Visit note: assembly line for heavy units, 40 carriers a year.

The customer wants a floor-guided assembly carrier with a lifting table. It takes a workpiece from station to station while two fitters ride along and work on it.

**Load**
- Workpiece 500 kg, on four points 580 mm apart across and 1,085 mm along.
- Its nose needs two more points 550 mm ahead of the front pair, 20 kg on each.
- Two fitters of 100 kg stand on steps along both sides, no higher than 250 mm and at least 200 mm deep.
- They will haul on the frame: allow 500 N.

**Lift**
- Seats at 1,200 mm or lower when down, and 1,500 mm or higher when up.
- Full lift within 30 s under load.
- No open gap into the mechanism at any height.
- Service staff must be able to secure the raised table without power.

**Travel**
- 0.3 m/s at most, because people walk beside it and nothing aboard will detect them.
- Bends of 1.5 m radius, falls of 1 in 50, and short moves backward.
- The concrete has joints, and dropped screws and swarf lie about.

**Floor system, already laid**
- Buried 25 kHz cables mark the track and supply 2 kW per carrier. Transponders mark the stations.
- The system's two flat pickups (160 x 240 x 40 mm, 1 kW each) must run 10 mm above the floor, with their centres within 30 mm of the track.

**Size**
- At most 2,700 mm long and 1,400 mm wide.
- At most 800 kg empty, for their service hoist.
- A stop button toward each end.

We build it in our own plate and welding shop. Forty a year will not carry moulds or press tools, and our press brake cannot fold deep, narrow channels.

The designer's answer:

**What the steps and the load fix**

A step at 250 mm or less sets the whole chassis. The wheels, their motors and the pickups have to lie under about 200 mm, and the folded lift has to fit between the steps. I set the step at 205 mm and 239 mm deep, the base at 1,240 x 1,700 mm and the lowered deck at 395 mm.

I budget 620 kg empty. Adding up the pieces gives about 713 kg, so I calculate with that. With workpiece and fitters, 1,413 kg roll. The lift carries 500 kg plus about 160 kg of deck and fixture, together 6.5 kN.

**Lifting from almost flat**

Columns would stand in the fitters' way, and a double scissor would only add hinges, since a single one reaches far enough. A single scissor with 1,200 mm arms folds to 150 mm between its pins and rises 600 mm as the arms go from 7 to 39 degrees.

The difficulty is the start. A screw pulling the lower rollers would need 6.5 kN / tan 7.18° = 52 kN at the bottom and only 8 kN at the top. Instead, a toggle lever with a 180 mm crank pushes two 240 mm links against ears on the inner arms. At the bottom the lever needs about 1.0 kN m on an effective arm of 79 mm, which is 13 kN in the links. Over the whole stroke they stay between 10 and 13 kN.

The lever needs most torque near mid-stroke, where the deck rises about 0.32 m per radian: 6.5 x 0.32 = 2.1 kN m. The lever's cheeks and the scissor arms follow its plates at gaps of 4 mm, so no gearbox fits beside it. Four steel-cord belts, 50 mm wide, therefore pull on a curved face of 140 mm radius and wind onto a 70 mm shaft at the rear. The ratio is 82.5 / 282.5 = 0.29, so the shaft needs about 610 N m. The rest of the moving weight, and friction, bring my estimate to 700. The 750 W gearmotor gives 4.8 N m x 180 x 0.88 = 760 N m. Its 10 N m brake holds 1,800 N m at the shaft.

The belts together pull 700 N m / 41 mm = 17 kN, and each breaks at 40 kN. A switch on each belt bars lowering when that belt goes slack.

The gear cheeks stand on two 80 x 40 x 5 cross beams in S355. Belt pull and gearbox torque put about 7 kN on the end of one beam, 170 mm from the cheek. That bends it to about 97 MPa, and the forward pull adds some 38.

The arms are 80 x 20 S355 plate. With all the load over the front posts, an outer arm sees 3.1 kN x 595 mm at its bored middle, or about 100 MPa beside the screw threads. One flanged pin of 42CrMo4 and one bought dry bush serve all 16 hinges, including the wheel suspension. The hardest worked are at the lever, with about 12 kN each: 20 MPa on a 30 x 20 mm bush.

A bellows closes all four sides. It extends to 800 mm, and the raised deck asks 782.

**Driving beneath the steps**

A steered drive wheel in the middle would collide with the lift. Two fixed drive wheels, 160 mm in diameter and 900 mm apart, steer by their difference in speed, with their gearmotors lying flat under the steps. Two swivel casters lead.

At 3% rolling resistance and a fall of 1 in 50 the carrier needs 693 N, which is 28 N m a wheel. Each unit gives 1.27 x 50 x 0.85 = 54 N m. The controllers limit the speed to 0.3 m/s.

Each wheel sits midway between its arm's pivot and a spring. The spring is drawn in by 21 mm at about 61 N/mm, so the wheel yields at 2.6 kN and meets its upper stop at 3.8 kN. I estimate 2.2 kN a wheel empty and 3.7 kN full. The suspension is therefore on its lower stop when empty and near its upper stop when full. A folded scraper pushes screws out of each drive wheel's way; the casters have none. It stands 6 mm off the floor when the carrier is empty, but tilts up to about 14 mm at full load.

**Keeping the pickups on the track**

The guidance antenna sits 900 mm ahead of the drive axle. In a 1.5 m bend the chassis there stands at asin(900/1500) = 37 degrees to the track. Pickups fixed to it, 180 mm from the antenna, would stray by more than 100 mm. So pickups and antenna share a swivelling plate, steered by two small rollers that trail its pin by 100 mm. The front pickup then runs at √(1500² − 100² + 280²) = 1,523 mm, 23 mm off the track.

Backward, the rollers would lead and the plate could fold round. A 7.5 N m brake locks the swivel first. The rollers, pressed down with 35 N each, can turn it with about 2 x 35 x 0.5 x 0.1 = 3.5 N m.

**Making forty a year**

- Plates are laser-cut and welded in jigs. Pivot bores are cut small and reamed or bored in line after welding, because welding moves them.
- Beams, posts and rails are sawn hollow section. The fixture bolts to the deck, so it can be changed.
- Pins, shafts and spring posts are turned. The guide rails are milled and induction-hardened where the track rollers run.
- The treads are 3 mm aluminium with embossed grip bars, folded over step and skirt. With no press tool or mould to spread over forty, the bars have to be struck singly and the hatch grille printed. Fitters will stand at the four chassis corners too, where bare painted plate would be slippery, so the treads and their bars run to both ends, with a 34 mm hole round each eye bolt. The eyes stand 50 mm above the tread and would trip a fitter, so they must be unscrewed after each hoisting.
- The button station's guard is too deep a channel for our brake, so its second wall is welded on.

Gearmotors, wheels, casters, bearings, belts, bellows, pickups and all electrics but the brake board are bought.

**Cables that move**

Each pickup lead has a free loop of 60 mm radius at the swivel. The antenna's lead rises through the hollow swivel pin. The deck cable rolls in a tray on two cross beams and climbs an outer arm. Power and signals enter the rear cabinet through separate pipes. Rolling takes 693 N x 0.3 m/s = 208 W, lifting 700 N m x 0.4 rad/s = 280 W, and the 24 V side 122 W: about 0.6 kW before losses, from a supply of 2 kW.

**Assembly and service**

The lever, roller and winding shaft go into the welded chassis from above. The scissor is built aside with its deck frame and lowered in. Then come the belts, the running gear from below, the cabinet, bellows, deck plate, fixture and treads.

For service, two 40 x 12 props are turned up by a hexagon key through the skirts and lean on pegs past upright, so they need no latch. The deck is then lowered about 165 mm onto them. Even with its tip free to move sideways, each would buckle only at about 10 kN (π² x 210,000 x 5,760 / 1,080²), and it carries about 3.5 kN.

**Check**

- Workpiece 500 kg: about 100 MPa in the arms, whose S355 yields at 345. Met by calculation, to be proved by a load test.
- Seats at 1,080 and 1,680 mm, where 1,200 and 1,500 are asked: met. The seat pattern, 580 x 1,085 mm, and nose points are met; 196 N x 520 mm puts only 9 MPa on a cantilever.
- Full lift: 458 degrees of shaft at 23 degrees a second, 20 s of the 30. Met if my 700 N m holds, which is 8% under the motor's 760; the load test must measure it.
- Steps 205 mm high, about 208 over the screw heads, and 239 mm deep, against 250 and 200: met. A fitter's 981 N on one foot, over a 150 mm opening in the wing plate, bends the tread to about 100 MPa; 5052-H32 yields at some 160. Met.
- 500 N on the frame: about 71 MPa in the middle of a long rail, of the 235 that S235 bears. Met.
- Size: 2,404 mm over tip caps and door lock, 1,257 mm over hatch and screw heads; 2,700 and 1,400 are allowed. Met.
- Mass: about 713 kg against 800, to be weighed. The M12 eyes bear 340 kg each straight up, so the hoist needs a spreader frame that loads all four.
- Speed, falls and 1.5 m bends: met by calculation, with 28 of 54 N m a wheel and 37 of 45 degrees at the swivel. But a sharp break into a 1 in 50 fall would take up to 5.5 mm off the pickup gap (0.02 x 505 x 600 / 1,105): a miss, unless the floor is rounded there, which the customer must be asked. If it is not, the pickups' plate must float and follow the floor on rollers of its own. Backing is to be tested.
- Pickups: 23 of 30 mm off the track in a steady bend, met if the guidance error stays within the other 7, to be measured. A collar sets the 10 mm gap with the carrier empty. At full load the chassis sinks nearly 5 mm at the drive wheels, which takes about 2 mm off the gap at the rear pickup: missed there, and to be tested. Set to 11 mm empty, both pickups would stay within about 1 mm of the 10; the customer must say whether the floor system allows that.
- Floor joints and dropped screws: to be tested. Empty, a wheel over a hollow cannot drop; loaded, smaller screws pass under the scrapers, and the chassis's rear edge sinks from 15 to about 9 mm off the floor. Before release, stiffer wheel springs with lower stops must let an empty wheel drop, the scrapers must hang from the chassis, and the casters need their own.
- Mechanism closed on all four sides at every height, and stop buttons on the front post and rear cabinet: met.
- Securing the raised table without power: missed. The props can be set by hand, but the deck must still be lowered onto them, and that needs the drive. The lift motor needs a hand-released brake and a crank, both reached from outside the bellows; the way in has to be worked out.

Two weak spots remain. There is no fall arrest: three belts hold if one breaks, but nothing catches the deck if the winding shaft or gearbox fails. A catch on the scissor itself must stop the deck when it drops too fast; its force has to be worked out, and its weight comes out of the 87 kg left. The model below has neither the catch nor the hand-released brake and crank, nor the changed wheel springs, stops and scrapers: all must be in it before release, and the customer's answers on the pickup setting and the breaks in the floor are needed by then too. And there is no bumper or scanner, so 0.3 m/s must stay the limit.

design.py (build123d, millimetres) builds the pieces and their assembly, and ends with product, the parts list, where each made piece names the folder of its shop programs. Its other words: bodies: what moves as one, the first standing still; joins: how the copies of a body hold; joints: a tree, each at 0 in the pose drawn; stops: copies that meet at the end of a range; loops: pins that close a linkage; couples: gears, screws, belts and cables; followers: pushed along until they touch; rolls: how it runs on the floor; springs: their two ends; cables: drawn only; order: each copy with the way it comes from, and how far; show: about six seconds of the product at work; along: threaded on before the wire is fixed; slings: cloth or cord fast to two bodies; in_place: wound, tied or threaded where it sits; carries: the load of its use; yearly: how many are made in a year; spec: the ratings, loads, sizes and flows of such a product; drives: what moves each axis; tools: tool points with their payload. Part 1 of 5:

FILE: design.py
"""Floor-guided assembly carrier: two drive wheels, inductive pickups and a belt-driven scissor table under a bellows."""

from functools import cache
from math import acos, asin, atan2, cos, degrees, dist, hypot, radians, sin, sqrt, tan

from build123d import *


SIDES = (1, -1)  # right, left
X, Y, Z = Vector(1, 0, 0), Vector(0, 1, 0), Vector(0, 0, 1)
CUT = Mode.SUBTRACT
CLEAR = {3: 3.4, 4: 4.5, 5: 5.5, 6: 6.6, 8: 9, 10: 11, 12: 13.5, 14: 15.5}  # ISO 273 clearance holes
RIVET_NUT_HOLE, CLINCH_HOLE = {5: 7, 8: 11}, 5.4  # threads in thin walls: countersunk rivet nuts, M4 clinch nuts


def polar(radius, angle, about=(0, 0)):
    return about[0] + radius * cos(radians(angle)), about[1] + radius * sin(radians(angle))


def grid(us, vs):
    return [(u, v) for u in us for v in vs]


def corners(u, v):
    return grid((u, -u), (v, -v))


def heading(a, b):
    return degrees(atan2(b[1] - a[1], b[0] - a[0]))


# Base
BASE_W, BASE_L, GAP, STEP_Z = 1240, 1700, 15, 205
TREAD_T, TREAD_R, TREAD_X = 3, 4, 381
EYE_HOLE = 34  # lets the collar of each eye bolt through the tread, onto the wing plate
STUD_L, STUD_W, STUD_H, STUD_PITCH = 26, 5, 1.5, 60  # embossed in plain sheet, one bar for each pair of rolled tread plate
STUD_XS, STUD_ZS = range(405, 586, 30), range(170, 49, -30)
EYE_X, EYE_Y = 500, 790
NUMBER_W, NUMBER_H, NUMBER_T, NUMBER_Z = 150, 160, 2, 108
RIVETS = corners(NUMBER_W / 2 - 10, NUMBER_H / 2 - 10)
HATCH_W, HATCH_H, HATCH_T, HATCH_LIP, HATCH_Y, HATCH_Z = 225, 140, 10, 4, 358, 95
HATCH_SCREWS, HATCH_WINDOW = corners(HATCH_W / 2 - 8, HATCH_H / 2 - 25), (HATCH_W - 35, HATCH_H - 40)

# Chassis weldment
PLATE, THICK, PAD_T = 8, 20, 12
FRAME_X, FRAME_Y, FRAME_Z = BASE_W / 2 - TREAD_T, BASE_L / 2 - PLATE, STEP_Z - TREAD_T
WEB_X = 322
WEB_OUT, WING_Z = WEB_X + PLATE, FRAME_Z - PLATE
PAD_Z = WING_Z - THICK
SILL_T, SILL_H = 10, 30
SILL_X, TOP_SILL_Z = FRAME_X - SILL_T, 158
SKIRT_SCREWS = [(y, GAP + SILL_H / 2) for y in (-780, -180, 180, 780)]
STEP_SCREWS = [(STUD_XS[-1], y) for y in (-810, -270, 270, 810)]
RIB_YS, SPRING_RIB_Y, SPRING_RIB_H = (-490, 60, 730), 344, 45
BEAM_W, BEAM_H, BEAM_WALL, BEAM_Z, PICKUP_BEAM_Z = 80, 40, 5, 60, 94
BEAM_TOP = BEAM_Z + BEAM_H / 2
DUCT_W, DUCT_H, DUCT_WALL, DUCT_L, DUCT_YS, DUCT_Z = 25, 50, 2, 350, (-50, 400), 60
DUCT_X = WEB_OUT + DUCT_W / 2
LEDGE_W = 40
CABLE_HOLE, CHEEK_HOLE, PORT_SIZE, FRONT_PORT, REAR_PORT = 50, 30, 56, (-320, 100), (790, DUCT_Z)
CONDUIT_D, CONDUIT_WALL, CONDUIT_XS, CONDUIT_Z = 60.3, 2.9, (-200, 20), 60
SOCKET_X, SOCKET_Z, SOCKET_PITCH = 300, 110, 70
BEAM_SCREWS = (CONDUIT_XS[1], 110)  # every cross beam is tapped here, above and below
TRAY_W, TRAY_H, TRAY_T, READER_H = 210, 20, 1.5, 20
TRAY_TOP = BEAM_TOP + TRAY_T
FLOOR_T, FLOOR_Y, FLOOR_Z, LOOM_D, LOOM_XS, LOOM_YS = 3, 755, 30, 20, (230, 110, -80), (769, 796)  # the rear bay's power and signal looms
ENTRY_W, ENTRY_H, ENTRY_T, ENTRY_SCREWS = 100, 60, 14, [(42, 0), (-42, 0)]
# Each cable's place in its conduit, and its diameter
POWER_LANES = {"48 V": (1, 1, 8), "0 V": (-12, 9, 8), "right motor": (12, -7, 9), "left motor": (-9, -9, 9), "lift motor": (3, 15, 10), "resistor": (2, -16, 5)}
SIGNAL_LANES = {"deck": (0, 0, 9), **{name: (*polar(16, 30 * k), d) for k, (name, d) in enumerate((
    ("towing", 4), ("swivel brake", 4), ("deck low", 4), ("final limit", 4), ("reader", 4), ("slack", 4),
    ("height", 6), ("lift encoder", 6), ("left encoder", 6), ("antenna", 6), ("right encoder", 6), ("service", 6)))}}
REST_X, REST_YS, REST_L, PAD_D, PAD_H, PAD_YS, SOLE_T = 307, (-620, 560), 80, 25, 20, (-22, 22), 10
REST_W = 2 * (WEB_X - REST_X)

# Service props
PROP_AT, PROP_L, PROP_W, PROP_HUB, PROP_T, PROP_TURN = (-450, 160), 540, 40, 26, 12, 94
PROP_PIN, PROP_WASHER, PROP_COLLAR = 20, (21, 37, 3), (20, 32, 14)  # DIN 705
PROP_X = WEB_X - PROP_WASHER[2] - PROP_T
PROP_SHAFT_D, PROP_SHAFT_L, PROP_JOURNAL, PROP_STUB, PROP_LUG_X, PROP_LUG_HOLE = 22, 310, 66, 3, 590, 22.5
KEY_FLATS, KEY_DEPTH, KEY_PILOT, KEY_HOLE = 10, 12, 10.2, 16  # ISO 2936 hexagon key
PEG_R, PEG_ANGLE, PEG_HEAD, PEG_HOLE = 40, 250, 18, 12.2
PEG_AT, PROP_SEAT, SEAT_PLAY = polar(PEG_R, PEG_ANGLE, PROP_AT), (polar(PROP_L, PROP_TURN, PROP_AT)[0], 285), 10

# Running gear
TRACK, WHEEL_D, WHEEL_W, AXLE_Y = 900, 160, 60, 510
WHEEL_X, AXLE_Z = TRACK / 2, WHEEL_D / 2
CASTER_Y, CASTER_D, CASTER_W, TRAIL, CASTER_PLATE_T = AXLE_Y - 1150, 125, 40, 45, 6
CASTER_HOLES = corners(40, 52.5)
SWING, FORK = 125, 35  # pivot to wheel and wheel to spring; half the gap of the fork
FORK_OUT = FORK + THICK
SWING_Y, SPRING_Y = AXLE_Y + SWING, AXLE_Y - SWING
BRACKET_W, BRACKET_L, BRACKET_HOLES, BRACKET_DOWELS = 186, 90, corners(80, 28), [(58, 0), (-58, 0)]
SEAT_Z, SEAT_FROM, SEAT_TO, BUMP = 54, -85, 35, 10
SPRING_D, SPRING_WIRE, SPRING_COILS, SPRING_FREE = 50, 8, 9, 149
SPRING_L = WING_Z - SEAT_Z - PAD_T
GUIDE_D, GUIDE_NECK = 30, 16
SCRAPER_T, SCRAPER_SCREWS = 3, [(15, -42), (-15, -42)]
SHAFT_D, SHAFT_END_D, HUB_D, GEAR_L = 30, 25, 38, 88
WHEEL_BEARING, WHEEL_KEY, GEAR_KEY = (30, 62, 16), (8, 7, 50), (8, 7, 50)
GEAR_KEY_AT, GEAR_HOLES, GEAR_FLANGE, GEAR_GAP, TORQUE_BUSH_D = FORK_OUT + 45, corners(50, 50), 12, 3, 16
SHOULDER_D, END_WASHER, END_THREAD, DRAW_THREAD = 54, (10.5, 36, 6), 26, 36
# Ball bearings: the ring that turns is pressed (N7, k5), the one that stands slides (H7, g6), and each pair floats between its shoulders
RING_FIT, SEAT_FIT, RING_PLAY, WHEEL_FLOAT, ROLLER_FLOAT = 0.02, 0.01, 0.02, 0.5, 0.25

# Pickup carrier
PICKUP_Y, AIR_GAP = AXLE_Y - 900, 10
PICKUP_W, PICKUP_L, PICKUP_H, PICKUP_AT = 160, 240, 40, 180
CARRIER_T, CARRIER_Z = 5, AIR_GAP + PICKUP_H
PICKUP_HOLES, ANTENNA_HOLES, PICKUP_LEAD, ELBOW_L = corners(60, 90), [(60, 0), (-60, 0)], 80, 14
SWAG_XS, SWAG_Y, SWAG_R, SWAG_LEG, BRACKET_T, BRACKET_XS = (-36, 0), -105, 60, 65, 3, (-95, -75)  # the pickup leads' loops, from the swivel's axis
SWAG_CLIPS = [(x, SWAG_Y) for x in SWAG_XS]
CARRIER_CLIPS, SWAG_Z = SWAG_CLIPS + [(SWAG_XS[0], 20)], CARRIER_Z + CARRIER_T + 2 * SWAG_R
IDLER_D, IDLER_W, IDLER_Y, IDLER_PIVOT, EAR_W = 50, 18, 100, 210, 50  # from the swivel's axis
EAR_X = PICKUP_W / 2 + 14 + CARRIER_T
IDLER_SHOULDER, ROLLER_SHOULDER, IDLER_PLAY, IDLER_WASHER = 16, 20, 0.3, (8.4, 16, 1.6)  # ISO 7379, ISO 7089
IDLER_T, IDLER_ARM_X = IDLER_SHOULDER - IDLER_PLAY, EAR_X + IDLER_WASHER[2] + IDLER_PLAY / 2
IDLER_EYE, IDLER_BORE, HORN_AT, HORN_H, SPIGOT_AT, SPIGOT_Z = 13, 10.1, 50, 22.5, -67, -3  # the last four from the arm's pivot
IDLER_TURN = degrees(asin((CARRIER_Z - IDLER_D / 2) / hypot(HORN_AT, HORN_H)) - atan2(HORN_H, HORN_AT))
IDLER_SPRING_D, IDLER_SPRING_WIRE, IDLER_SPRING_COILS, IDLER_SPRING_FREE = 15, 1.5, 4.5, 40
IDLER_SPRING_L = CARRIER_Z - IDLER_D / 2 - SPIGOT_Z
WING_X, CARRIER_WINGS = 140, ((130, 178), (242, 270))
BOSS_D, BOSS_HOLE, BOSS_L, BOSS_FLANGE_D, SWIVEL_L, SWIVEL_BORE = 49.8, 50, 51, 118, 112, 12
SWIVEL_BRAKE_D, SWIVEL_BRAKE_H, SWIVEL_BRAKE_SCREWS, SWIVEL_HUB_L = 88, 24, [(52, 0), (-52, 0)], 36
BRAKE_GAP, BRAKE_SHIM = 0.2, (30, 42, 0.5)  # DIN 988, from 0.1 to 1 as the gap asks
BUFFER_D, BUFFER_H, SWIVEL_RANGE = 40, 30, 45
BUFFER_X = (WING_X + BUFFER_D / 2) / cos(radians(SWIVEL_RANGE))

# Pivots: one flanged pin and one collar bush serve every hinge
PIN_D, PIN_SEAT, PIN_PLAY, PIN_FLANGE_D, PIN_FLANGE_T, PIN_CIRCLE = 30, 36, 0.04, 60, 6, 24
BUSH_D, BUSH_FIT, COLLAR_D, COLLAR_T, THRUST, LEAD_IN = 34, 0.06, 42, 2, 4, 0.5
BUSH_BORE = PIN_D + BUSH_FIT  # as sold; pressing closes it to the pin's nominal size
# The weldments go together with 2 mm of room a side. The pin's shoulder takes the thrust; a shim of 0 to 4 under its flange sets the end play
SHIM_T, END_PLAY = 2, 0.2
PLANE = THICK + THRUST  # from one plate of the linkage to the next

# Scissor, seen from the right as (y, z)
ARM_L, ARM_W, CLOSED, STROKE = 1200, 80, 150, 600
ARM_ANGLE, RAISED_ANGLE = degrees(asin(CLOSED / ARM_L)), degrees(asin((CLOSED + STROKE) / ARM_L))
FOOT = (-750, 140)
HEAD = (FOOT[0], FOOT[1] + CLOSED)
CENTRE, TOP_ROLLER = polar(ARM_L / 2, ARM_ANGLE, FOOT), polar(ARM_L, ARM_ANGLE, FOOT)
LOW_ROLLER = (TOP_ROLLER[0], FOOT[1])
ROLL = ARM_L * (cos(radians(ARM_ANGLE)) - cos(radians(RAISED_ANGLE)))
OUTER_X = 267
INNER_X, LINK_X, LEVER_X = OUTER_X - PLANE, OUTER_X - 2 * PLANE, OUTER_X - 3 * PLANE
STRUT_W, STRUT_H, STRUT_WALL, STRUT_AT = 60, 40, 4, 68
ROLLER_D, ROLLER_W, ROLLER_STUD, ROLLER_L, ROLLER_WASHER = 62, 30.6, 24, 80, (25, 50, 10)  # KR 62, DIN 7349
RAIL_L, RAIL_H, RAIL_T, RAIL_SLOT, UNDERRUN, OVERRUN = 380, 100, 25, ROLLER_D + 0.4, 4, 12
RAIL_Y, RAIL_RUN, RAIL_HOLES = LOW_ROLLER[0] - (ROLL + OVERRUN - UNDERRUN) / 2, round(ROLL) + UNDERRUN + OVERRUN, grid((-150, 0, 150), (-40.5, 40.5))
# A shim of 0 to 6 behind each rail takes up the weldments' error and leaves the guide ring 1 mm of play, so no stud's head can reach a web
RAIL_SHIM_T, GUIDE_RING = 3, (ROLLER_D + 0.6, ARM_W, 6)

# Lift switches. Both stand in slots under the solid round end of the right outer arm, and are set by two nuts
SWITCH_D, SWITCH_L, SWITCH_NUT_H, SWITCH_X, SWITCH_SLOT, SWITCH_LUG_T, SWITCH_LUG_Z = 18, 50, 4, OUTER_X + THICK / 2, 24, 6, 72
SWITCH_PORT, SWITCH_PORT_D, WEB_CLIP, OUTLET_L, OUTLET_Z = (345, 76), 16, (260, 66), 15, -44
# The arm is 2.5 to 6 mm from the proximity switch in the lowest 190 mm of the stroke, which frees the travel at 0.3 m/s
LOW_SWITCH = (414, FOOT[1] - ARM_W / 2 - 2.5)
# The final limit's plunger is 0.6 in at the working top. It snaps at 2.0, when the rollers have run 3.3 further,
# and is forced open at 3.5, after 8.0 of the 12 mm that the slots leave
LIMIT_ROLLER, LIMIT_HEAD, LIMIT_TRAVEL, LIMIT_RISE, LIMIT_TOUCH = 6, 13, 5.5, 5, 0.6
LIMIT_REACH = ARM_W / 2 + LIMIT_ROLLER
LIMIT = (LOW_ROLLER[0] - ROLL - sqrt(LIMIT_REACH**2 - (LIMIT_REACH - LIMIT_RISE + LIMIT_TOUCH)**2), FOOT[1] - LIMIT_REACH + LIMIT_RISE - LIMIT_HEAD)

# Toggle lever and belts
LEVER, CRANK_R, LINK_L, EAR_H, EYE_R = (-210, 230), 180, 240, 120, 35
FACE_R, ANCHOR_D, ANCHOR_WALL, ANCHOR_ANGLE, FACE_START, TAIL_ANGLE = 140, 60, 8, 205, -4, 5  # angles from the crank
SOCKET_AT, YOKE_AT, WEDGE_L, WEDGE_R, WEDGE_ANGLE, WEDGE_TAIL = 36, 190, 60, 8, 15, 55  # along the belts' tails, from the anchor bar
BELT_SOCKET_L, BELT_SOCKET_W, BELT_SOCKET_THREAD, YOKE_W, YOKE_T = 107, 62, 32, 60, 30
TIE_D, TIE_WALL, TIE_AT = 33.7, 4, 58
DEFLECTOR, DRUM, DRUM_D, DRUM_L = (50, 210), (590, 210), 70, 270
DEFLECTOR_BEARING, DEFLECTOR_BORE, AXLE_D, AXLE_FLATS = (25, 52, 15), 46, 30, 17
BELT_W, BELT_T, BELT_PITCH, BELT_TAIL, CORD_D, FLAT_AT = 50, 2.5, 64, 25, 1.2, 20
LAYER, NOSE_AT = BELT_T + 0.1, DRUM_D / 2 - FLAT_AT  # the belts leave the flat over a nose whose radius is FLAT_AT
BELT_XS, CLAMP_XS = [BELT_PITCH * (k - 1.5) for k in range(4)], [BELT_PITCH * (k - 2) for k in range(5)]
CLAMP_L, CLAMP_W, CLAMP_WEB, CLAMP_BORE, CLAMP_THREAD = DRUM_L + 8, 52, 4, 14, 23
CLAMP_AT, DRUM_FLAT = FLAT_AT + BELT_T, CLAMP_L + 4
CHEEK_X, GEAR_BEAM_YS, UNIT_HOLES = 142, (470, 700), corners(51, 51)  # holes of a UCF 208 flange bearing
CHEEK_OUT = CHEEK_X + THICK
JOURNAL_D, DRUM_KEY, LIFT_GEAR_L, MOTOR_OFFSET, UNIT_L = 40, (12, 8, 90), 108, 140, 49
DRUM_KEY_AT, ENCODER_AT, ENCODER_SHAFT = CHEEK_OUT + 52, CHEEK_OUT + 60, 12
WINDING_WASHER, WINDING_THREAD, TETHER = (17, 54, 8), 34, [(-82, 0), (-96, 0)]
# Flanges stand 1 mm from both edges of each belt: bore, outside and set screw. Those on the shaft leave the clamp room to lift
WINDING_FLANGE, ROLLER_FLANGE, BELT_FLANGE_W, CLAMP_KEY_HOLE = (72, 96, 6), (70.5, 82, 5), BELT_PITCH - BELT_W - 2, 7.5
CHEEK_TOP, CHEEK_CLIPS, SLACK_Y, SLACK_BAR_W, SLACK_BAR_T = 72, [(470, 225), (680, 105)], 477, 30, 4
SLACK_H, SLACK_TAIL, SLACK_SHAFT, SLACK_HOLES, FEELER_L, FEELER_R, FEELER_X = 20, 19, 48, [(10, 0), (-10, 0)], 55, 9, 24
FEELER_LIFT = 6  # degrees; the belt's last layer lifts the lever by 3
SLACK_XS, SLACK_Z = [x - FEELER_X for x in BELT_XS], DRUM[1] + CHEEK_TOP + SLACK_BAR_T


def crank_angle(arm_angle):
    """The ear's pin and the angle of the lever's crank, with the inner arms at this slope."""
    ear = polar(EAR_H, arm_angle + 90, polar(ARM_L / 2, arm_angle, FOOT))
    reach = dist(LEVER, ear)
    return ear, heading(LEVER, ear) - degrees(acos((CRANK_R**2 + reach**2 - LINK_L**2) / (2 * CRANK_R * reach)))


EAR, CRANK_ANGLE = crank_angle(ARM_ANGLE)
CRANK = polar(CRANK_R, CRANK_ANGLE, LEVER)
LINK_ANGLE = heading(CRANK, EAR)
LEVER_TURN = crank_angle(RAISED_ANGLE)[1] - CRANK_ANGLE
BELT_RATIO = (DRUM_D + 5 * BELT_T) / (2 * FACE_R + BELT_T)  # on the third layer
BELT_SLOPE = heading(LEVER, DEFLECTOR) + degrees(asin((FACE_R + DRUM_D / 2 + BELT_T) / dist(LEVER, DEFLECTOR)))
RUN_SLOPE = degrees(asin(LAYER / dist(DRUM, DEFLECTOR)))
FEELER = (SLACK_Y + SLACK_SHAFT, SLACK_Z + SLACK_H / 2)
FEELER_DROP = dist(DEFLECTOR, FEELER) * sin(radians(heading(DEFLECTOR, FEELER) - RUN_SLOPE)) - DRUM_D / 2 - BELT_T - FEELER_R
FEELER_ANGLE = 270 + RUN_SLOPE - degrees(acos(FEELER_DROP / FEELER_L))
NOSE = polar(FACE_R - ANCHOR_D / 2, ANCHOR_ANGLE)
ANCHOR = polar(FACE_R - ANCHOR_D / 2, CRANK_ANGLE + ANCHOR_ANGLE, LEVER)
TAIL_WAY = CRANK_ANGLE + TAIL_ANGLE
TAIL_START = polar((ANCHOR_D + BELT_T) / 2, TAIL_WAY + 90, ANCHOR)

# Deck
DECK_W, DECK_L, DECK_Z, DECK_T = 756, 1690, 395, 5
RIM_W, RIM_H, RIM_T = 35, 13, 2
RIM_X, RIM_Y = DECK_W / 2 - 20, DECK_L / 2 - 20
SIDE_RIM_SCREWS, END_RIM_SCREWS = (-750, -250, 250, 750), (-200, 200)
COVER_W, COVER_FROM, COVER_TO, COVER_T = 650, -620, 305, 3
COVER_SCREWS = grid((280, -280), (-580, -160, 265))
LUG_X, LUG_Y, LUG_W, LUG_H, LUG_T, LUG_TAB = 322, 793, 30, 40, 6, 14
FOLD_DEPTH, OPEN_FOLDS, OPEN_PITCH, PACKED_FOLDS, FOLD_LAP, CUFF_T = 45, 4, 22, 10, 8, 4
STRIP_W, STRIP_T = 42, 6
STRIP_X, STRIP_Y = TREAD_X - 1 - STRIP_W / 2, BASE_L / 2 - 3 - STRIP_W / 2
SIDE_STRIP_SCREWS, END_STRIP_SCREWS = (-740, -250, 250, 770), (-250, 250)
BELLOWS_Z = FRAME_Z + STRIP_T
DECK_UNDER = DECK_Z - DECK_T
DECK_WEB_X, DECK_FRAME_Y, FLANGE_X, FLANGE_W = WEB_X - PLANE, 792, 288, 76
FLANGE_Z = DECK_UNDER - PAD_T
DECK_TUBE_YS, DECK_BLOCK_W = (-660, -490, 80, 750), 84

# Fixture
POST, POST_WALL, POST_X, FRONT_Y, REAR_Y, TOP_Z = 60, 3, 290, -700, 385, 1080
FOOT_W, FOOT_L, FOOT_T, FOOT_HOLES = 80, 150, 10, corners(24, 62)
REST_T, REST_OVER, TIP_L, TIP_OVER = 5, 45, 55, 20
POST_Z, POST_TOP = DECK_Z + FOOT_T, TOP_Z - REST_T
POSTS = grid((POST_X, -POST_X), (FRONT_Y, REAR_Y))
LONG_RAIL, LONG_RAIL_Z, CROSS_RAIL, CROSS_RAIL_Z, RAIL_WALL = 30, 930, 25, 684, 2
REACH, GUSSET_L, GUSSET_H, GUSSET_T, CAP_T = 555, 265, 100, 5, 5
STITCH_GAP, STITCH_PITCH = 30, 70
FRONT_FACE = FRONT_Y - POST / 2
TIP_Y = FRONT_FACE - REACH
GUARD_T, GUARD_L, GUARD_FROM, GUARD_TO, GUARD_EAR = 2, 80, 413, 712, 38
STATION_ZS, STATION_HOLE, PANEL_FROM, PANEL_TO, PANEL_T = range(640, 499, -35), 32, 455, 708, 2
PANEL_SCREWS, GUARD_SCREWS = (465, 695), (480, 640)
LEAD_Z, LEAD_HOLE, SENSOR_Z, SENSOR_PITCH, SENSOR_LEAD_Z = 445, 20, 1035, 50, 965
BOX_W, BOX_L, BOX_H, BOX_LID, BOX_WALL, BOX_Y = 270, 150, 70, 14, 3, -730
BOX_HOLES, GLAND_YS, GLAND_Z = corners(95, 50), (-40, 0, 40), 32
DECK_LEAD = (215, BOX_Y + GLAND_YS[0])
BUTTON_HOLE, LEGEND_T, CONTROL_L, DOME_L = 22.3, 1.5, 42, 18  # IEC 60947-5-1

# Cabinet, from the middle of its back wall
CAB_X, CAB_Y, CAB_W, CAB_D, CAB_FROM, CAB_TO, CAB_T = -90, 885, 560, 208, 20, 378, 1.5
CAB_LIP, DOOR_D, DOOR_GAP = 24, 15, 1.5
DOOR_Y, CAB_Z = CAB_D + DOOR_GAP + DOOR_D, (CAB_FROM + CAB_TO) / 2
CAB_SCREWS, PLATE_STANDOFFS = grid((235, -235), (115, 265)), grid((235, -235), (150, 340))
HINGE_AT, HINGE_ZS, HINGE_L, DOOR_SWING = (CAB_W / 2 + 6, CAB_D - 6), (CAB_Z - 135, CAB_Z + 135), 30, 171
LOCK_X, LOCK_GRIP, CAM_L, CAM_T, GASKET_W, GASKET_INSET = -235, DOOR_Y - CAB_D + CAB_T, 35, 3, 15, 7
CAB_BUTTONS, MAIN_SWITCH = [(185, 322), (130, 322), (75, 322), (185, 265), (75, 265)], (160, 260)
DOMES = [(-165, 170), (155, 170)]
BAR_W, BRACE_LOW, BRACE_HIGH = 65, 245, 285
MOUNT_W, MOUNT_FROM, MOUNT_TO, MOUNT_T, STANDOFF_L, STANDOFF_HOLE = 500, 95, 368, 4, 16, 8.7
MOUNT_Y = STANDOFF_L + MOUNT_T
CONTROLLER_XS, CONTROLLER_Z, CONTROLLER_PITCH = (-170, -110, -50), 288, 140
DIN_L, DIN_RAILS, DIN_SCREWS = 260, [(108, 295), (-35, 150)], (-105, 105)
BOARD_W, BOARD_H, BOARD_T, BOARD_AT, BOARD_GAP, HEADER_H = 100, 90, 1.6, (160, 150), 6, 9.2
BOARD_HOLES = corners(BOARD_W / 2 - 5, BOARD_H / 2 - 5)
BOARD_SUPPLY, BOARD_TOW, BOARD_INPUTS, BOARD_OUTPUTS = (33, 38), (-33, 38), [(u, 38) for u in (18, 0, -18)], [(u, -38) for u in (28, 0, -28)]
REGULATOR_L, CONTROLLER_H, CONTROLLER_D, MODULE_H = 180, 124, 98, 90
CLIP_D, CLIP_Z, CLIP_T, CLIP_US = 9, 9, 1.5, (280, 480, 650, 820, 980, 1120)
DROP_X, DROP_U, DROP_CLIP = 200, ARM_L - STRUT_AT + STRUT_W / 2, 5  # where the deck cable comes down behind the lower strut
PLUG_L, PICKUP_PLUGS, RESISTOR_L, RESISTOR_PLUG, PORT_Z, LINK_Z = 6, (38, 58), 120, 16, 96, 76
CONTROLLER_PLUG_L = 35
CONTROLLER_PLUGS = {"motor": (12, -45), "encoder": (-12, -45), "brake": (12, -15), "resistor": (-12, -15), "link": (12, 15), "stop": (-12, 15),
                    "bus": (12, 45), "logic": (-12, 45)}
REGULATOR_AT, REGULATOR_HOLES = (-180, 105), grid((-80, 80), (-70, 70))
RESISTOR_HOLES = [(REGULATOR_AT[0] + u, REGULATOR_AT[1] + v) for u, v in REGULATOR_HOLES if v > 0]


# Features that many pieces share

def holes(d, spots):
    with Locations(*spots):
        Circle(d / 2, mode=CUT)


def panel(u0, u1, v0, v1, radius=0, mode=Mode.ADD):
    with Locations(((u0 + u1) / 2, (v0 + v1) / 2)):
        RectangleRounded(abs(u1 - u0), abs(v1 - v0), radius, mode=mode) if radius else Rectangle(abs(u1 - u0), abs(v1 - v0), mode=mode)


def disc(radius, at=(0, 0), mode=Mode.ADD):
    with Locations(at):
        Circle(radius, mode=mode)


def shape(*points, mode=Mode.ADD):
    area = sum(a[0] * b[1] - a[1] * b[0] for a, b in zip(points, points[1:] + points[:1]))
    Polygon(*(points if area > 0 else points[::-1]), align=None, mode=mode)


def lobes(a, ra, b, rb):
    """Two discs and the land between their common tangents."""
    way, spread = heading(a, b), degrees(acos((ra - rb) / dist(a, b)))
    disc(ra, a)
    disc(rb, b)
    shape(polar(ra, way - spread, a), polar(rb, way - spread, b), polar(rb, way + spread, b), polar(ra, way + spread, a))


def pin_screws(at=(0, 0), angle=0):
    return [polar(PIN_CIRCLE, angle + turn, at) for turn in (0, 120, 240)]


def pin_seat(at, angle=0):
    """The bore of a pivot pin, 36 H7, and the three M6 threads for its flange."""
    holes(PIN_SEAT, [at])
    holes(6, pin_screws(at, angle))


def lead_ins(piece, *seats):
    """Chamfers the mouths of these bores in a thick plate."""
    mouths = [e for e in piece.edges().filter_by(GeomType.CIRCLE) if round(2 * e.radius, 1) in seats and round(e.arc_center.Z, 1) in (0, THICK)]
    chamfer(mouths, LEAD_IN)


def block(x0, x1, y0, y1, z0, z1, radius=0, mode=Mode.ADD):
    with BuildSketch(Plane.XY.offset(z0)) as plan:
        panel(x0, x1, y0, y1, radius)
    extrude(plan.sketch, amount=z1 - z0, mode=mode)


def rods(d, z0, z1, spots=((0, 0),), plane=Plane.XY, mode=Mode.ADD):
    with BuildSketch(plane.offset(z0)) as plan:
        with Locations(*spots):
            Circle(d / 2)
    extrude(plan.sketch, amount=z1 - z0, mode=mode)


def spin(*points, mode=Mode.ADD):
    """A body of revolution about Z from (diameter, z) corners."""
    with BuildSketch(Plane.XZ) as half:
        shape(*[(d / 2, z) for d, z in points])
    revolve(half.sketch, Axis.Z, mode=mode)


def sink(d, z, spots):
    """Countersinks for ISO 10642 heads, in a face at z that looks up."""
    with Locations(*[(u, v, z - 0.56 * d) for u, v in spots]):
        Cone(0, 1.12 * d, 1.12 * d, mode=CUT)


def rivet_nut_seats(d, wall, places):
    """Holes and countersinks for rivet nuts; each place lies on the wall and looks out of it."""
    radius, down = RIVET_NUT_HOLE[d] / 2, (Align.CENTER, Align.CENTER, Align.MAX)
    with Locations(*places):
        Cylinder(radius, wall + 1, align=down, mode=CUT)
        Cone(0, radius + 1.5, radius + 1.5, align=down, mode=CUT)


def flange(a, b, height, t, r, z=0):
    """A square bend on the edge from a to b of a sheet that lies left of it, from z to z + t; height is outside, negative downward."""
    along, way = Vector(b[0] - a[0], b[1] - a[1]), 1 if height > 0 else -1
    with BuildSketch(Plane((*a, z + t / 2 + way * (r + t / 2)), along.cross(Z), -along)) as section:
        Circle(r + t)
        Circle(r, mode=CUT)
        panel(0, r + t + 1, 0, -way * (r + t + 1), mode=Mode.INTERSECT)
        panel(r, r + t, 0, height - way * (r + t))
    extrude(section.sketch, amount=-along.length)


def tube(w, h, wall, length):
    """Cold-formed hollow section along Z, EN 10219."""
    with BuildSketch() as section:
        RectangleRounded(w, h, 2 * wall)
        RectangleRounded(w - 2 * wall, h - 2 * wall, wall, mode=CUT)
    extrude(section.sketch, amount=length)


def vent(face_y, z):
    """Lets the air out of a tube that is welded shut."""
    rods(5, 0, face_y, [(0, z)], Plane.XZ, CUT)


def keyway(key, shaft_d, z):
    """DIN 6885 keyway on the +Y side of a shaft along Z."""
    width, height, length = key
    with BuildSketch(Plane.XZ.offset(-(shaft_d / 2 - height + 3))) as slot:
        with Locations((0, z)):
            SlotOverall(length, width, rotation=90)
    extrude(slot.sketch, amount=-height, mode=CUT)


def keyed_bore(d, key, z0, z1):
    rods(d + 0.02, z0, z1, mode=CUT)
    block(-key[0] / 2, key[0] / 2, 0, d / 2 + 3.3, z0, z1, mode=CUT)


# Chassis

def end_plate_outline():
    shape((-FRAME_X, GAP), (FRAME_X, GAP), (FRAME_X, FRAME_Z - TREAD_R), (FRAME_X - TREAD_R, FRAME_Z), (TREAD_R - FRAME_X, FRAME_Z), (-FRAME_X, FRAME_Z - TREAD_R))


def make_front_plate():
    with BuildPart() as plate:
        with BuildSketch():
            end_plate_outline()
            holes(4.1, [(u, NUMBER_Z + v) for u, v in RIVETS])
        extrude(amount=PLATE)
    return plate.part


def make_rear_plate():
    with BuildPart() as plate:
        with BuildSketch():
            end_plate_outline()
            holes(CABLE_HOLE, [(x, CONDUIT_Z) for x in CONDUIT_XS])
            holes(22, [(SOCKET_X, SOCKET_Z)])
            holes(4, [(SOCKET_X, SOCKET_Z + s * SOCKET_PITCH / 2) for s in SIDES])
        extrude(amount=PLATE)
    return plate.part


def make_side_web():
    with BuildPart() as web:
        with BuildSketch():
            panel(-FRAME_Y, FRAME_Y, GAP, WING_Z)
            holes(PIN_FLANGE_D + 8, [FOOT])  # way in for the foot pin
            with Locations(FRONT_PORT, REAR_PORT):
                RectangleRounded(PORT_SIZE, PORT_SIZE, 12, mode=CUT)
            holes(CLEAR[8], [(RAIL_Y + u, FOOT[1] + v) for u, v in RAIL_HOLES])
            holes(SWITCH_PORT_D, [SWITCH_PORT])
            holes(5, [WEB_CLIP])
            holes(PROP_PIN, [PROP_AT])
            holes(PEG_HOLE, [PEG_AT])
            holes(6, [(REGULATOR_AT[0] + u, REGULATOR_AT[1] + v) for u, v in REGULATOR_HOLES])
        extrude(amount=PLATE)
    return web.part


@cache
def make_right_wing_plate():
    with BuildPart() as wing:
        with BuildSketch():
            panel(WEB_X, SILL_X, -FRAME_Y, FRAME_Y)
            for y0, y1 in ((-450, -230), (-190, 20), (100, 320)):
                panel(410, 560, y0, y1, 25, CUT)
            holes(6, STEP_SCREWS + [(STRIP_X, y) for y in SIDE_STRIP_SCREWS])
            holes(13, [(EYE_X, s * EYE_Y) for s in SIDES])
            holes(CLEAR[10], [(WHEEL_X, SPRING_Y)])
        extrude(amount=PLATE)
        sink(10, PLATE, [(WHEEL_X, SPRING_Y)])
    return wing.part


def make_left_wing_plate():
    with BuildPart() as wing:
        add(make_right_wing_plate())
        mirror(about=Plane.YZ, mode=Mode.REPLACE)
    return wing.part


def make_rib():
    with BuildPart() as rib:
        with BuildSketch():
            panel(WEB_OUT, SILL_X, GAP, WING_Z)
            panel(WEB_OUT, WEB_OUT + DUCT_W + 1, GAP, DUCT_Z + DUCT_H / 2 + 1, mode=CUT)
            panel(385, SILL_X - 35, GAP + 35, WING_Z - 40, 25, CUT)
        extrude(amount=PLATE)
    return rib.part


def make_sill():
    with BuildPart() as sill:
        with BuildSketch():
            panel(-FRAME_Y, FRAME_Y, -SILL_H / 2, SILL_H / 2)
            holes(6, [(y, 0) for y, _ in SKIRT_SCREWS])
        extrude(amount=SILL_T)
    return sill.part


def make_top_sill():
    """Stiffens the wing's outer edge over the drive unit"""
    with BuildPart() as sill:
        with BuildSketch():
            panel(RIB_YS[1] - PLATE / 2, RIB_YS[2] + PLATE / 2, TOP_SILL_Z, FRAME_Z - TREAD_R)
            holes(16, [(RAIL_Y + u, FOOT[1] + v) for u, v in RAIL_HOLES if v > 0])  # way in for the upper rail screws
        extrude(amount=SILL_T)
    return sill.part


def make_spring_rib():
    """Carries the wheel spring's push from the wing into the web and the top sill"""
    with BuildPart() as rib:
        with BuildSketch():
            shape((WEB_OUT, WING_Z), (WEB_OUT, WING_Z - SPRING_RIB_H), (SILL_X, TOP_SILL_Z + 6), (SILL_X, WING_Z))
        extrude(amount=PLATE)
    return rib.part


def make_end_ledge():
    with BuildPart() as ledge:
        with BuildSketch():
            Rectangle(2 * WEB_X, LEDGE_W)
            holes(6, [(x, STRIP_Y - FRAME_Y + LEDGE_W / 2) for x in END_STRIP_SCREWS])
        extrude(amount=PLATE)
    return ledge.part


def make_cross_beam():
    with BuildPart() as beam:
        tube(BEAM_W, BEAM_H, BEAM_WALL, 2 * WEB_X)
        rods(5, -BEAM_H, BEAM_H, [(0, WEB_X + x) for x in BEAM_SCREWS], Plane.XZ, CUT)
    return beam.part


def make_pickup_beam():
    with BuildPart() as beam:
        tube(BEAM_W, BEAM_H, BEAM_WALL, 2 * WEB_X)
        rods(BOSS_HOLE, -BEAM_H, BEAM_H, [(0, WEB_X)], Plane.XZ, CUT)
        rods(5, -BEAM_W, 0, [(0, WEB_X + x) for x in BRACKET_XS], Plane.YZ, CUT)
        rivet_nut_seats(8, BEAM_WALL, [on((0, -BEAM_H / 2, WEB_X + s * BUFFER_X), -Y) for s in SIDES])
    return beam.part


def make_pickup_boss():
    """Its flange lies on the beam, and carries both the swivel brake's coil and the collar of the bush on which the brake's hub turns."""
    under = BOSS_L - PLATE
    with BuildPart() as boss:
        spin((BUSH_D + 1, 0), (BOSS_D - 1, 0), (BOSS_D, 0.5), (BOSS_D, under), (BOSS_FLANGE_D, under), (BOSS_FLANGE_D, BOSS_L - 0.5), (BOSS_FLANGE_D - 1, BOSS_L),
             (BUSH_D + 1, BOSS_L), (BUSH_D, BOSS_L - 0.5), (BUSH_D, 0.5))
        rods(5, under, BOSS_L, SWIVEL_BRAKE_SCREWS, mode=CUT)
    return boss.part


def make_caster_pad():
    with BuildPart() as pad:
        with BuildSketch():
            RectangleRounded(120, 145, 10)
            holes(10, CASTER_HOLES)
            holes(60, [(0, 0)])
        extrude(amount=THICK)
    return pad.part


def make_drive_pad():
    with BuildPart() as pad:
        with BuildSketch():
            RectangleRounded(BRACKET_W + 14, BRACKET_L + 4, 10)
            holes(12, BRACKET_HOLES)
            holes(8, BRACKET_DOWELS)
        extrude(amount=THICK)
    return pad.part


def make_eye_pad():
    with BuildPart() as pad:
        with BuildSketch():
            RectangleRounded(50, 50, 8)
            holes(12, [(0, 0)])
        extrude(amount=THICK)
    return pad.part


def make_rest_block():
    with BuildPart() as rest:
        with BuildSketch():
            Rectangle(REST_W, REST_L)
            holes(8, [(0, v) for v in PAD_YS])
        extrude(amount=THICK)
    return rest.part


def make_prop_lug():
    """Hangs from the wing plate and steadies the outer end of a prop's shaft."""
    with BuildPart() as lug:
        with BuildSketch():
            disc(PROP_W / 2)
            panel(-PROP_W / 2, PROP_W / 2, 0, WING_Z - PROP_AT[1])
            holes(PROP_LUG_HOLE, [(0, 0)])
        extrude(amount=PLATE)
    return lug.part


def make_switch_lug():
    """From the rear end of its slot."""
    with BuildPart() as lug:
        with BuildSketch():
            panel(-19, WEB_X - SWITCH_X, -SWITCH_SLOT - 22, 15)
            with Locations((0, -SWITCH_SLOT / 2)):
                SlotCenterToCenter(SWITCH_SLOT, SWITCH_D + 0.5, rotation=90, mode=CUT)
        extrude(amount=SWITCH_LUG_T)
    return lug.part


def make_foot_block():
    with BuildPart() as foot:
        with BuildSketch():
            disc(EYE_R)
            panel(-EYE_R, EYE_R, BEAM_TOP - FOOT[1], 0)
            pin_seat((0, 0), 90)
        extrude(amount=THICK)
        lead_ins(foot, PIN_SEAT)
    return foot.part


def make_lever_cheek():
    """Carries the lever and the deflection roller, so that the belts' pull stays inside it."""
    front, back, seat = PICKUP_Y + BEAM_W / 2, DEFLECTOR[0] - BEAM_W / 2, DEFLECTOR[1] - AXLE_FLATS / 2
    high, low, floor = PICKUP_BEAM_Z + BEAM_H / 2, FRONT_PORT[1] - CHEEK_HOLE, CRANK[1] - EYE_R - 5
    with BuildPart() as cheek:
        with BuildSketch():
            shape((front - 65, high), (front, high), (front, low), (-165, low), (-135, 22), (back - 25, 22), (back, BEAM_Z - 10), (back, BEAM_TOP),
                  (DEFLECTOR[0] + 30, BEAM_TOP), (DEFLECTOR[0] + 30, seat), (DEFLECTOR[0] - 32, seat), (0, 140), (-45, floor), (-105, floor), (-135, 110),
                  polar(40, 20, LEVER), LEVER, polar(40, 125, LEVER), (front - 65, high + 25))
            disc(40, LEVER)
            holes(BUSH_D, [LEVER])
            holes(CHEEK_HOLE, [FRONT_PORT])
        extrude(amount=THICK)
        lead_ins(cheek, BUSH_D)
        rods(8, -seat, 22 - seat, [(DEFLECTOR[0], THICK / 2)], Plane.XZ, CUT)
    return cheek.part


def make_gear_cheek():
    front, back, bar = GEAR_BEAM_YS[0] - 30 - DRUM[0], GEAR_BEAM_YS[1] + 30 - DRUM[0], SLACK_Y - DRUM[0]
    foot, beam_front, beam_back = BEAM_TOP - DRUM[1], front + 70, back - 70
    with BuildPart() as cheek:
        with BuildSketch():
            shape((front, foot), (beam_front, foot), (beam_front + 20, foot + 40), (beam_back - 50, foot + 40), (beam_back, foot), (back, foot), (back, foot + 30),
                  (CHEEK_TOP, -CHEEK_TOP), (CHEEK_TOP, CHEEK_TOP), (bar - SLACK_BAR_W / 2 - 5, CHEEK_TOP), (front + 15, foot + 60))
            with Locations((0, 50)):
                SlotCenterToCenter(100, 54, rotation=90, mode=CUT)  # the shaft is lowered in
            holes(CLEAR[14], UNIT_HOLES)
            holes(5, [(y - DRUM[0], z - DRUM[1]) for y, z in CHEEK_CLIPS])
            holes(4, TETHER)
        extrude(amount=THICK)
        rods(6, -CHEEK_TOP, 14 - CHEEK_TOP, [(bar, THICK / 2)], Plane.XZ, CUT)
    return cheek.part


def make_cabinet_brace():
    with BuildPart() as brace:
        with BuildSketch():
            shape((BASE_L / 2, CAB_FROM), (CAB_Y - PLATE, CAB_FROM), (CAB_Y - PLATE, BRACE_HIGH - PLATE), (BASE_L / 2, BRACE_LOW))
        extrude(amount=PLATE)
    return brace.part


def make_cabinet_bar():
    with BuildPart() as bar:
        with BuildSketch():
            panel(0, BAR_W, CAB_FROM, BRACE_HIGH)
            holes(8, [(CAB_W / 2 - x, z) for x, z in CAB_SCREWS if x > 0])
        extrude(amount=PLATE)
    return bar.part


def make_conduit():
    with BuildPart() as conduit:
        rods(CONDUIT_D, 0, CAB_Y - BASE_L / 2)
        rods(CONDUIT_D - 2 * CONDUIT_WALL, 0, CAB_Y - BASE_L / 2, mode=CUT)
    return conduit.part


def make_cable_duct():
    with BuildPart() as duct:
        tube(DUCT_W, DUCT_H, DUCT_WALL, DUCT_L)
    return duct.part


TRAY_SCREWS = [(x, y) for y in (DEFLECTOR[0], GEAR_BEAM_YS[0]) for x in BEAM_SCREWS]


def make_cable_tray():
    """The loop of the deck cable rolls to and fro in it; its tongue reaches past the gear cheek onto the beam."""
    front, back, end = DEFLECTOR[0] - 30, GEAR_BEAM_YS[0] - 36, GEAR_BEAM_YS[0] + 30
    with BuildPart() as tray:
        with BuildSketch():
            panel(0, TRAY_W, front, back)
            panel(0, CHEEK_X - 12, back, end)
            holes(CLEAR[5], TRAY_SCREWS)
        extrude(amount=TRAY_T)
        flange((TRAY_W, front), (TRAY_W, back), TRAY_H, TRAY_T, TRAY_T)
        flange((0, end), (0, front), TRAY_H, TRAY_T, TRAY_T)
    return tray.part


LOOM_CLIPS = grid(LOOM_XS, LOOM_YS)


def make_bay_floor():
    """Shuts the rear bay under the looms, which are tied to it; the slots drain it."""
    with BuildPart() as floor:
        with BuildSketch():
            panel(-WEB_X, WEB_X, FLOOR_Y, FRAME_Y)
            holes(5, LOOM_CLIPS)
            with Locations((0, (FLOOR_Y + FRAME_Y) / 2)), Locations(*[(x, 0) for x in (-260, -200, -140, -20, 40, 170, 285)]):
                SlotOverall(60, 24, rotation=90, mode=CUT)
        extrude(amount=FLOOR_T)
    return floor.part


# Covers of the base

def studs(rows):
    """(row, y, angle) of the grip bars: rows are staggered, and their bars cross."""
    return [(row, y, 45 if k % 2 else -45) for k, row in enumerate(rows) for y in range(-810 + k % 2 * STUD_PITCH // 2, 811, STUD_PITCH)]


STEP_STUDS = [(x, y, a) for x, y, a in studs(STUD_XS) if dist((x, abs(y)), (EYE_X, EYE_Y)) > EYE_HOLE and (x, y) not in STEP_SCREWS]
RIGHT_KEY, LEFT_KEY = PROP_AT, (-PROP_AT[0], PROP_AT[1])  # a hole in each skirt for the key that turns the service prop
SKIRT_STUDS = [(z, y, a) for z, y, a in studs(STUD_ZS) if dist((y, z), LEFT_KEY) > STUD_L]
HATCH_STUDS = [(z, y, a) for z, y, a in studs(STUD_ZS) if dist((y, z), RIGHT_KEY) > STUD_L and abs(y - HATCH_Y) > HATCH_W / 2 + 15]


def tread(skirt_studs, key, hatch):
    """The right step and skirt in one folded sheet; the left one has no hatch and its key hole at the other end, and is turned end for end."""
    skirt = Plane.YZ.offset(FRAME_X)
    with BuildPart() as bar:
        with BuildSketch():
            Rectangle(STUD_L + 2 * STUD_H, STUD_W + 2 * STUD_H)
        extrude(amount=STUD_H, taper=45)
    with BuildPart() as cover:
        with BuildSketch(Plane.XY.offset(FRAME_Z)):
            panel(TREAD_X, FRAME_X - TREAD_R, -BASE_L / 2, BASE_L / 2)
            holes(EYE_HOLE, [(EYE_X, s * EYE_Y) for s in SIDES])
            holes(CLEAR[6], STEP_SCREWS)
        extrude(amount=TREAD_T)
        flange((FRAME_X - TREAD_R, -BASE_L / 2), (FRAME_X - TREAD_R, BASE_L / 2), GAP - STEP_Z, TREAD_T, TREAD_R, FRAME_Z)
        with BuildSketch(skirt):
            with Locations(*SKIRT_SCREWS):
                Circle(CLEAR[6] / 2)
            disc(KEY_HOLE / 2, key)
            if hatch:
                with Locations((HATCH_Y, HATCH_Z)):
                    Rectangle(*HATCH_WINDOW)
                    with Locations(*HATCH_SCREWS):
                        Circle(CLINCH_HOLE / 2)
        extrude(amount=TREAD_T, mode=CUT)
        dents = [Location((x, y, FRAME_Z), a) for x, y, a in STEP_STUDS] + [skirt.location * Location((y, z), a) for z, y, a in skirt_studs]
        add([dent * bar.part for dent in dents], mode=CUT, clean=False)
        add([dent * Pos(0, 0, TREAD_T) * bar.part for dent in dents], clean=False)
    return cover.part


def make_right_tread():
    return tread(HATCH_STUDS, RIGHT_KEY, True)


def make_left_tread():
    return tread(SKIRT_STUDS, LEFT_KEY, False)


def make_hatch_grille():
    with BuildPart() as grille:
        block(-HATCH_W / 2, HATCH_W / 2, -HATCH_H / 2, HATCH_H / 2, 0, HATCH_T, 3)
        block(16 - HATCH_W / 2, HATCH_W / 2 - 16, 10 - HATCH_H / 2, HATCH_H / 2 - 10, HATCH_T - 2, HATCH_T, 2, CUT)
        block(3 - HATCH_W / 2, HATCH_W / 2 - 3, HATCH_H / 2 - HATCH_LIP, HATCH_H / 2, HATCH_T, HATCH_T + HATCH_LIP)  # drip edge
        with BuildSketch(Plane.YZ):
            for v in range(-48, 41, 12):  # slats that shed dirt downward
                shape((v + 6, 0), (v + 11, 0), (v + 3, HATCH_T - 2), (v - 2, HATCH_T - 2))
        extrude(amount=HATCH_W / 2 - 20, both=True, mode=CUT)
        rods(CLEAR[4], 0, HATCH_T, HATCH_SCREWS, mode=CUT)
        rods(8.5, HATCH_T - 3, HATCH_T, HATCH_SCREWS, mode=CUT)
    return grille.part


def make_number_plate():
    with BuildPart() as plate:
        with BuildSketch():
            RectangleRounded(NUMBER_W, NUMBER_H, 2)
            holes(4.1, RIVETS)
        extrude(amount=NUMBER_T)
    return plate.part


def strip(length, screws):
    """One side of the frame that the bellows stands on."""
    with BuildPart() as bar:
        with BuildSketch():
            Rectangle(length, STRIP_W)
            holes(CLEAR[6], [(u, 0) for u in screws])
        extrude(amount=STRIP_T)
        sink(6, STRIP_T, [(u, 0) for u in screws])
    return bar.part


def make_side_strip():
    return strip(2 * STRIP_Y + STRIP_W, SIDE_STRIP_SCREWS)


def make_end_strip():
    return strip(2 * STRIP_X - STRIP_W - 1, END_STRIP_SCREWS)


# Drive units

def make_bracket_plate():
    with BuildPart() as plate:
        with BuildSketch():
            RectangleRounded(BRACKET_W, BRACKET_L, 8)
            holes(CLEAR[12], BRACKET_HOLES)
            holes(8.05, BRACKET_DOWELS)
        extrude(amount=THICK)
    return plate.part


def make_bracket_lug():
    with BuildPart() as lug:
        with BuildSketch():
            disc(EYE_R)
            panel(-EYE_R, EYE_R, 0, PAD_Z - THICK - AXLE_Z)
            holes(BUSH_D, [(0, 0)])
        extrude(amount=THICK)
        lead_ins(lug, BUSH_D)
    return lug.part

def make_swing_plate():
    """About the wheel's axis, with the pivot toward +X and the bearing let in from above."""
    with BuildPart() as plate:
        with BuildSketch():
            RectangleRounded(124, 124, 12)
            lobes((0, 0), 50, (SWING, 0), EYE_R)
            panel(-SWING - 25, 0, -40, 40, 10)
            pin_seat((SWING, 0), 180)
            holes(SHOULDER_D, [(0, 0)])
            holes(8, GEAR_HOLES)
        extrude(amount=THICK)
        rods(WHEEL_BEARING[1] + RING_PLAY, THICK - WHEEL_BEARING[2] - WHEEL_FLOAT, THICK, mode=CUT)
        lead_ins(plate, PIN_SEAT, WHEEL_BEARING[1])
    return plate.part


def make_spring_seat():
    with BuildPart() as seat:
        with BuildSketch():
            panel(-FORK, FORK, SEAT_FROM, SEAT_TO)
            holes(GUIDE_NECK + 4, [(0, 0)])
            holes(6, SCRAPER_SCREWS)
        extrude(amount=PAD_T)
    return seat.part


def make_scraper():
    """A plough that pushes screws and swarf out of the wheel's way."""
    left, nose, right = (-FORK + 1, -62), (0, -78), (FORK - 1, -62)
    with BuildPart() as scraper:
        with BuildSketch():
            shape(left, (-4, nose[1] + 2), (4, nose[1] + 2), right, (right[0], -30), (left[0], -30))
            holes(CLEAR[6], SCRAPER_SCREWS)
        extrude(amount=SCRAPER_T)
        flange(left, (-4, nose[1] + 2), 6 - SEAT_Z, SCRAPER_T, SCRAPER_T + 1)
        flange((4, nose[1] + 2), right, 6 - SEAT_Z, SCRAPER_T, SCRAPER_T + 1)
    return scraper.part


def make_wheel_shaft():
    seat, end = SHAFT_D + SEAT_FIT, FORK_OUT + GEAR_L - 3
    with BuildPart() as shaft:
        spin((0, -FORK_OUT - 4), (HUB_D, -FORK_OUT - 4), (HUB_D, -FORK_OUT), (seat, -FORK_OUT), (seat, FORK_OUT - 1.5), (SHAFT_D - 2, FORK_OUT - 0.5),
             (SHAFT_END_D, FORK_OUT - 0.5), (SHAFT_END_D, end - 1), (SHAFT_END_D - 2, end), (0, end))
        rods(10, end - END_THREAD, end, mode=CUT)
        keyway(WHEEL_KEY, SHAFT_D, 0)
        keyway(GEAR_KEY, SHAFT_END_D, GEAR_KEY_AT)
    return shaft.part


def make_wheel_spacer():
    width = FORK_OUT - WHEEL_BEARING[2] - WHEEL_W / 2
    with BuildPart() as spacer:
        rods(HUB_D, 0, width)
        rods(SHAFT_D + 0.2, 0, width, mode=CUT)
    return spacer.part


def make_end_washer():
    return make_ring(*END_WASHER)


def make_spring_post():
    """Guides the spring; its shoulder and the washer under it bound the swing arm's travel."""
    top, shoulder = WING_Z - SEAT_Z, PAD_T + BUMP
    with BuildPart() as post:
        spin((0, 0), (GUIDE_NECK - 1, 0), (GUIDE_NECK, 0.5), (GUIDE_NECK, shoulder), (GUIDE_D, shoulder), (GUIDE_D, top), (0, top))
        rods(10, 0, DRAW_THREAD, mode=CUT)
        rods(10, top - END_THREAD, top, mode=CUT)
    return post.part


def coil_spring(d, wire, length):
    with BuildPart() as spring:
        rods(d, 0, length)
        rods(d - 2 * wire, 0, length, mode=CUT)
    return spring.part


def make_wheel_spring():
    return coil_spring(SPRING_D, SPRING_WIRE, SPRING_L)


# Pickup carrier

PICKUP_SCREWS = [(u, s * PICKUP_AT + v) for s in SIDES for u, v in PICKUP_HOLES]
SPIGOTS = [(s * (IDLER_ARM_X + IDLER_T / 2), IDLER_PIVOT + SPIGOT_AT) for s in SIDES]


def make_pickup_carrier():
    """Its ears carry the idler arms; its wings seat their springs, stop their horns and meet the swing buffers."""
    end, root, radius = PICKUP_AT + PICKUP_L / 2, EAR_X - CARRIER_T - 8, 8
    with BuildPart() as carrier:
        with BuildSketch():
            RectangleRounded(PICKUP_W, 2 * end, 10)
            panel(-root, root, IDLER_PIVOT - EAR_W / 2, IDLER_PIVOT + EAR_W / 2)
            for v0, v1 in CARRIER_WINGS:
                panel(-WING_X, WING_X, v0, v1, 6)
            holes(PIN_D + 0.4, [(0, 0)])
            holes(CLEAR[5], pin_screws() + PICKUP_SCREWS + ANTENNA_HOLES)
            holes(20, [(0, s * PICKUP_LEAD) for s in SIDES])
            holes(5, CARRIER_CLIPS)
            holes(6, SPIGOTS)
        extrude(amount=CARRIER_T)
        for s in SIDES:
            flange((s * root, IDLER_PIVOT - s * EAR_W / 2), (s * root, IDLER_PIVOT + s * EAR_W / 2), AIR_GAP - CARRIER_Z - CARRIER_T, CARRIER_T, radius)
        rods(8.4, -EAR_X, EAR_X, [(IDLER_PIVOT, IDLER_D / 2 - CARRIER_Z)], Plane.YZ, CUT)
        sink(5, CARRIER_T, pin_screws() + PICKUP_SCREWS + ANTENNA_HOLES)
    return carrier.part


def make_idler_arm():
    """About its pivot, and faced on both sides to 0.3 under its screw's shoulder.
    The spring presses its roller on the floor with 35 N; the two horns end its travel 5 mm above and below."""
    roller = (IDLER_Y - IDLER_PIVOT, 0)
    with BuildPart() as arm:
        with BuildSketch():
            disc(IDLER_EYE, roller)
            panel(roller[0], 0, -IDLER_EYE, SPIGOT_Z)
            panel(-HORN_AT, HORN_AT, -IDLER_EYE, HORN_H)
            panel(12 - HORN_AT, HORN_AT - 12, IDLER_EYE, 2 * HORN_H, 3, CUT)
            holes(IDLER_BORE, [(0, 0)])
            holes(8, [roller])
        extrude(amount=IDLER_T)
        rods(6, -SPIGOT_Z, IDLER_EYE, [(SPIGOT_AT, IDLER_T / 2)], Plane.XZ, CUT)
    return arm.part


def make_idler_spring():
    return coil_spring(IDLER_SPRING_D, IDLER_SPRING_WIRE, IDLER_SPRING_L)


def make_swivel_pin():
    d = PIN_D - PIN_PLAY
    with BuildPart() as pin:
        spin((SWIVEL_BORE, -PIN_FLANGE_T), (PIN_FLANGE_D, -PIN_FLANGE_T), (PIN_FLANGE_D, 0), (d, 0), (d, SWIVEL_L - 1), (d - 2, SWIVEL_L), (SWIVEL_BORE, SWIVEL_L))
        rods(5, -PIN_FLANGE_T, 0, pin_screws(), mode=CUT)
    return pin.part


def make_loop_bracket():
    """From the swivel's axis. It stands on the pickup beam's front face and holds the upper ends of the pickup leads' loops over their lower ends."""
    left, right, root = BRACKET_XS[0] - 10, BRACKET_XS[1] + 10, -BEAM_W / 2 - 2 * BRACKET_T
    drop = PICKUP_BEAM_Z - SWAG_Z + BRACKET_T
    with BuildPart() as bracket:
        with BuildSketch():
            shape((left, root), (right, root), (right, root - 10), (SWAG_XS[1] + 12, SWAG_Y + 12), (SWAG_XS[1] + 12, SWAG_Y - 18), (SWAG_XS[0] - 12, SWAG_Y - 18), (left, root - 25))
            holes(5, SWAG_CLIPS)
        extrude(amount=BRACKET_T)
        flange((right, root), (left, root), drop - 13, BRACKET_T, BRACKET_T)
        rods(CLEAR[5], BEAM_W / 2, -root, [(x, drop) for x in BRACKET_XS], Plane.XZ, CUT)
    return bracket.part


# Scissor lift

PIN_SHOULDER = END_PLAY + COLLAR_T - PLANE - SHIM_T


def make_pivot_pin():
    d, seat, tip = PIN_D - PIN_PLAY, PIN_SEAT - PIN_PLAY, 0.5 - PLANE - THICK - SHIM_T
    with BuildPart() as pin:
        spin((0, tip), (d - 2, tip), (d, tip + 1), (d, PIN_SHOULDER), (seat - 1, PIN_SHOULDER), (seat, PIN_SHOULDER + LEAD_IN), (seat, 0), (PIN_FLANGE_D, 0),
             (PIN_FLANGE_D, PIN_FLANGE_T), (0, PIN_FLANGE_T))
        roots = [e for e in pin.edges().filter_by(GeomType.CIRCLE) if (round(2 * e.radius, 2), round(e.arc_center.Z, 2)) in ((d, PIN_SHOULDER), (seat, 0))]
        fillet(roots, LEAD_IN)
        rods(CLEAR[6], 0, PIN_FLANGE_T, pin_screws(), mode=CUT)
    return pin.part


def make_shim():
    with BuildPart() as shim:
        with BuildSketch():
            disc(PIN_FLANGE_D / 2)
            holes(PIN_SEAT + 2 * LEAD_IN, [(0, 0)])
            holes(CLEAR[6], pin_screws())
        extrude(amount=SHIM_T)
    return shim.part


def make_inner_arm():
    middle = ARM_L / 2
    with BuildPart() as arm:
        with BuildSketch():
            with Locations((middle, 0)):
                SlotCenterToCenter(ARM_L, ARM_W)
            disc(EYE_R, (middle, EAR_H))
            shape((middle - 145, ARM_W / 2), (middle + 145, ARM_W / 2), polar(EYE_R, 48, (middle, EAR_H)), polar(EYE_R, 132, (middle, EAR_H)))
            holes(BUSH_D, [(0, 0), (middle, 0), (middle, EAR_H)])
            holes(ROLLER_STUD, [(ARM_L, 0)])
        extrude(amount=THICK)
        lead_ins(arm, BUSH_D, ROLLER_STUD)
    return arm.part
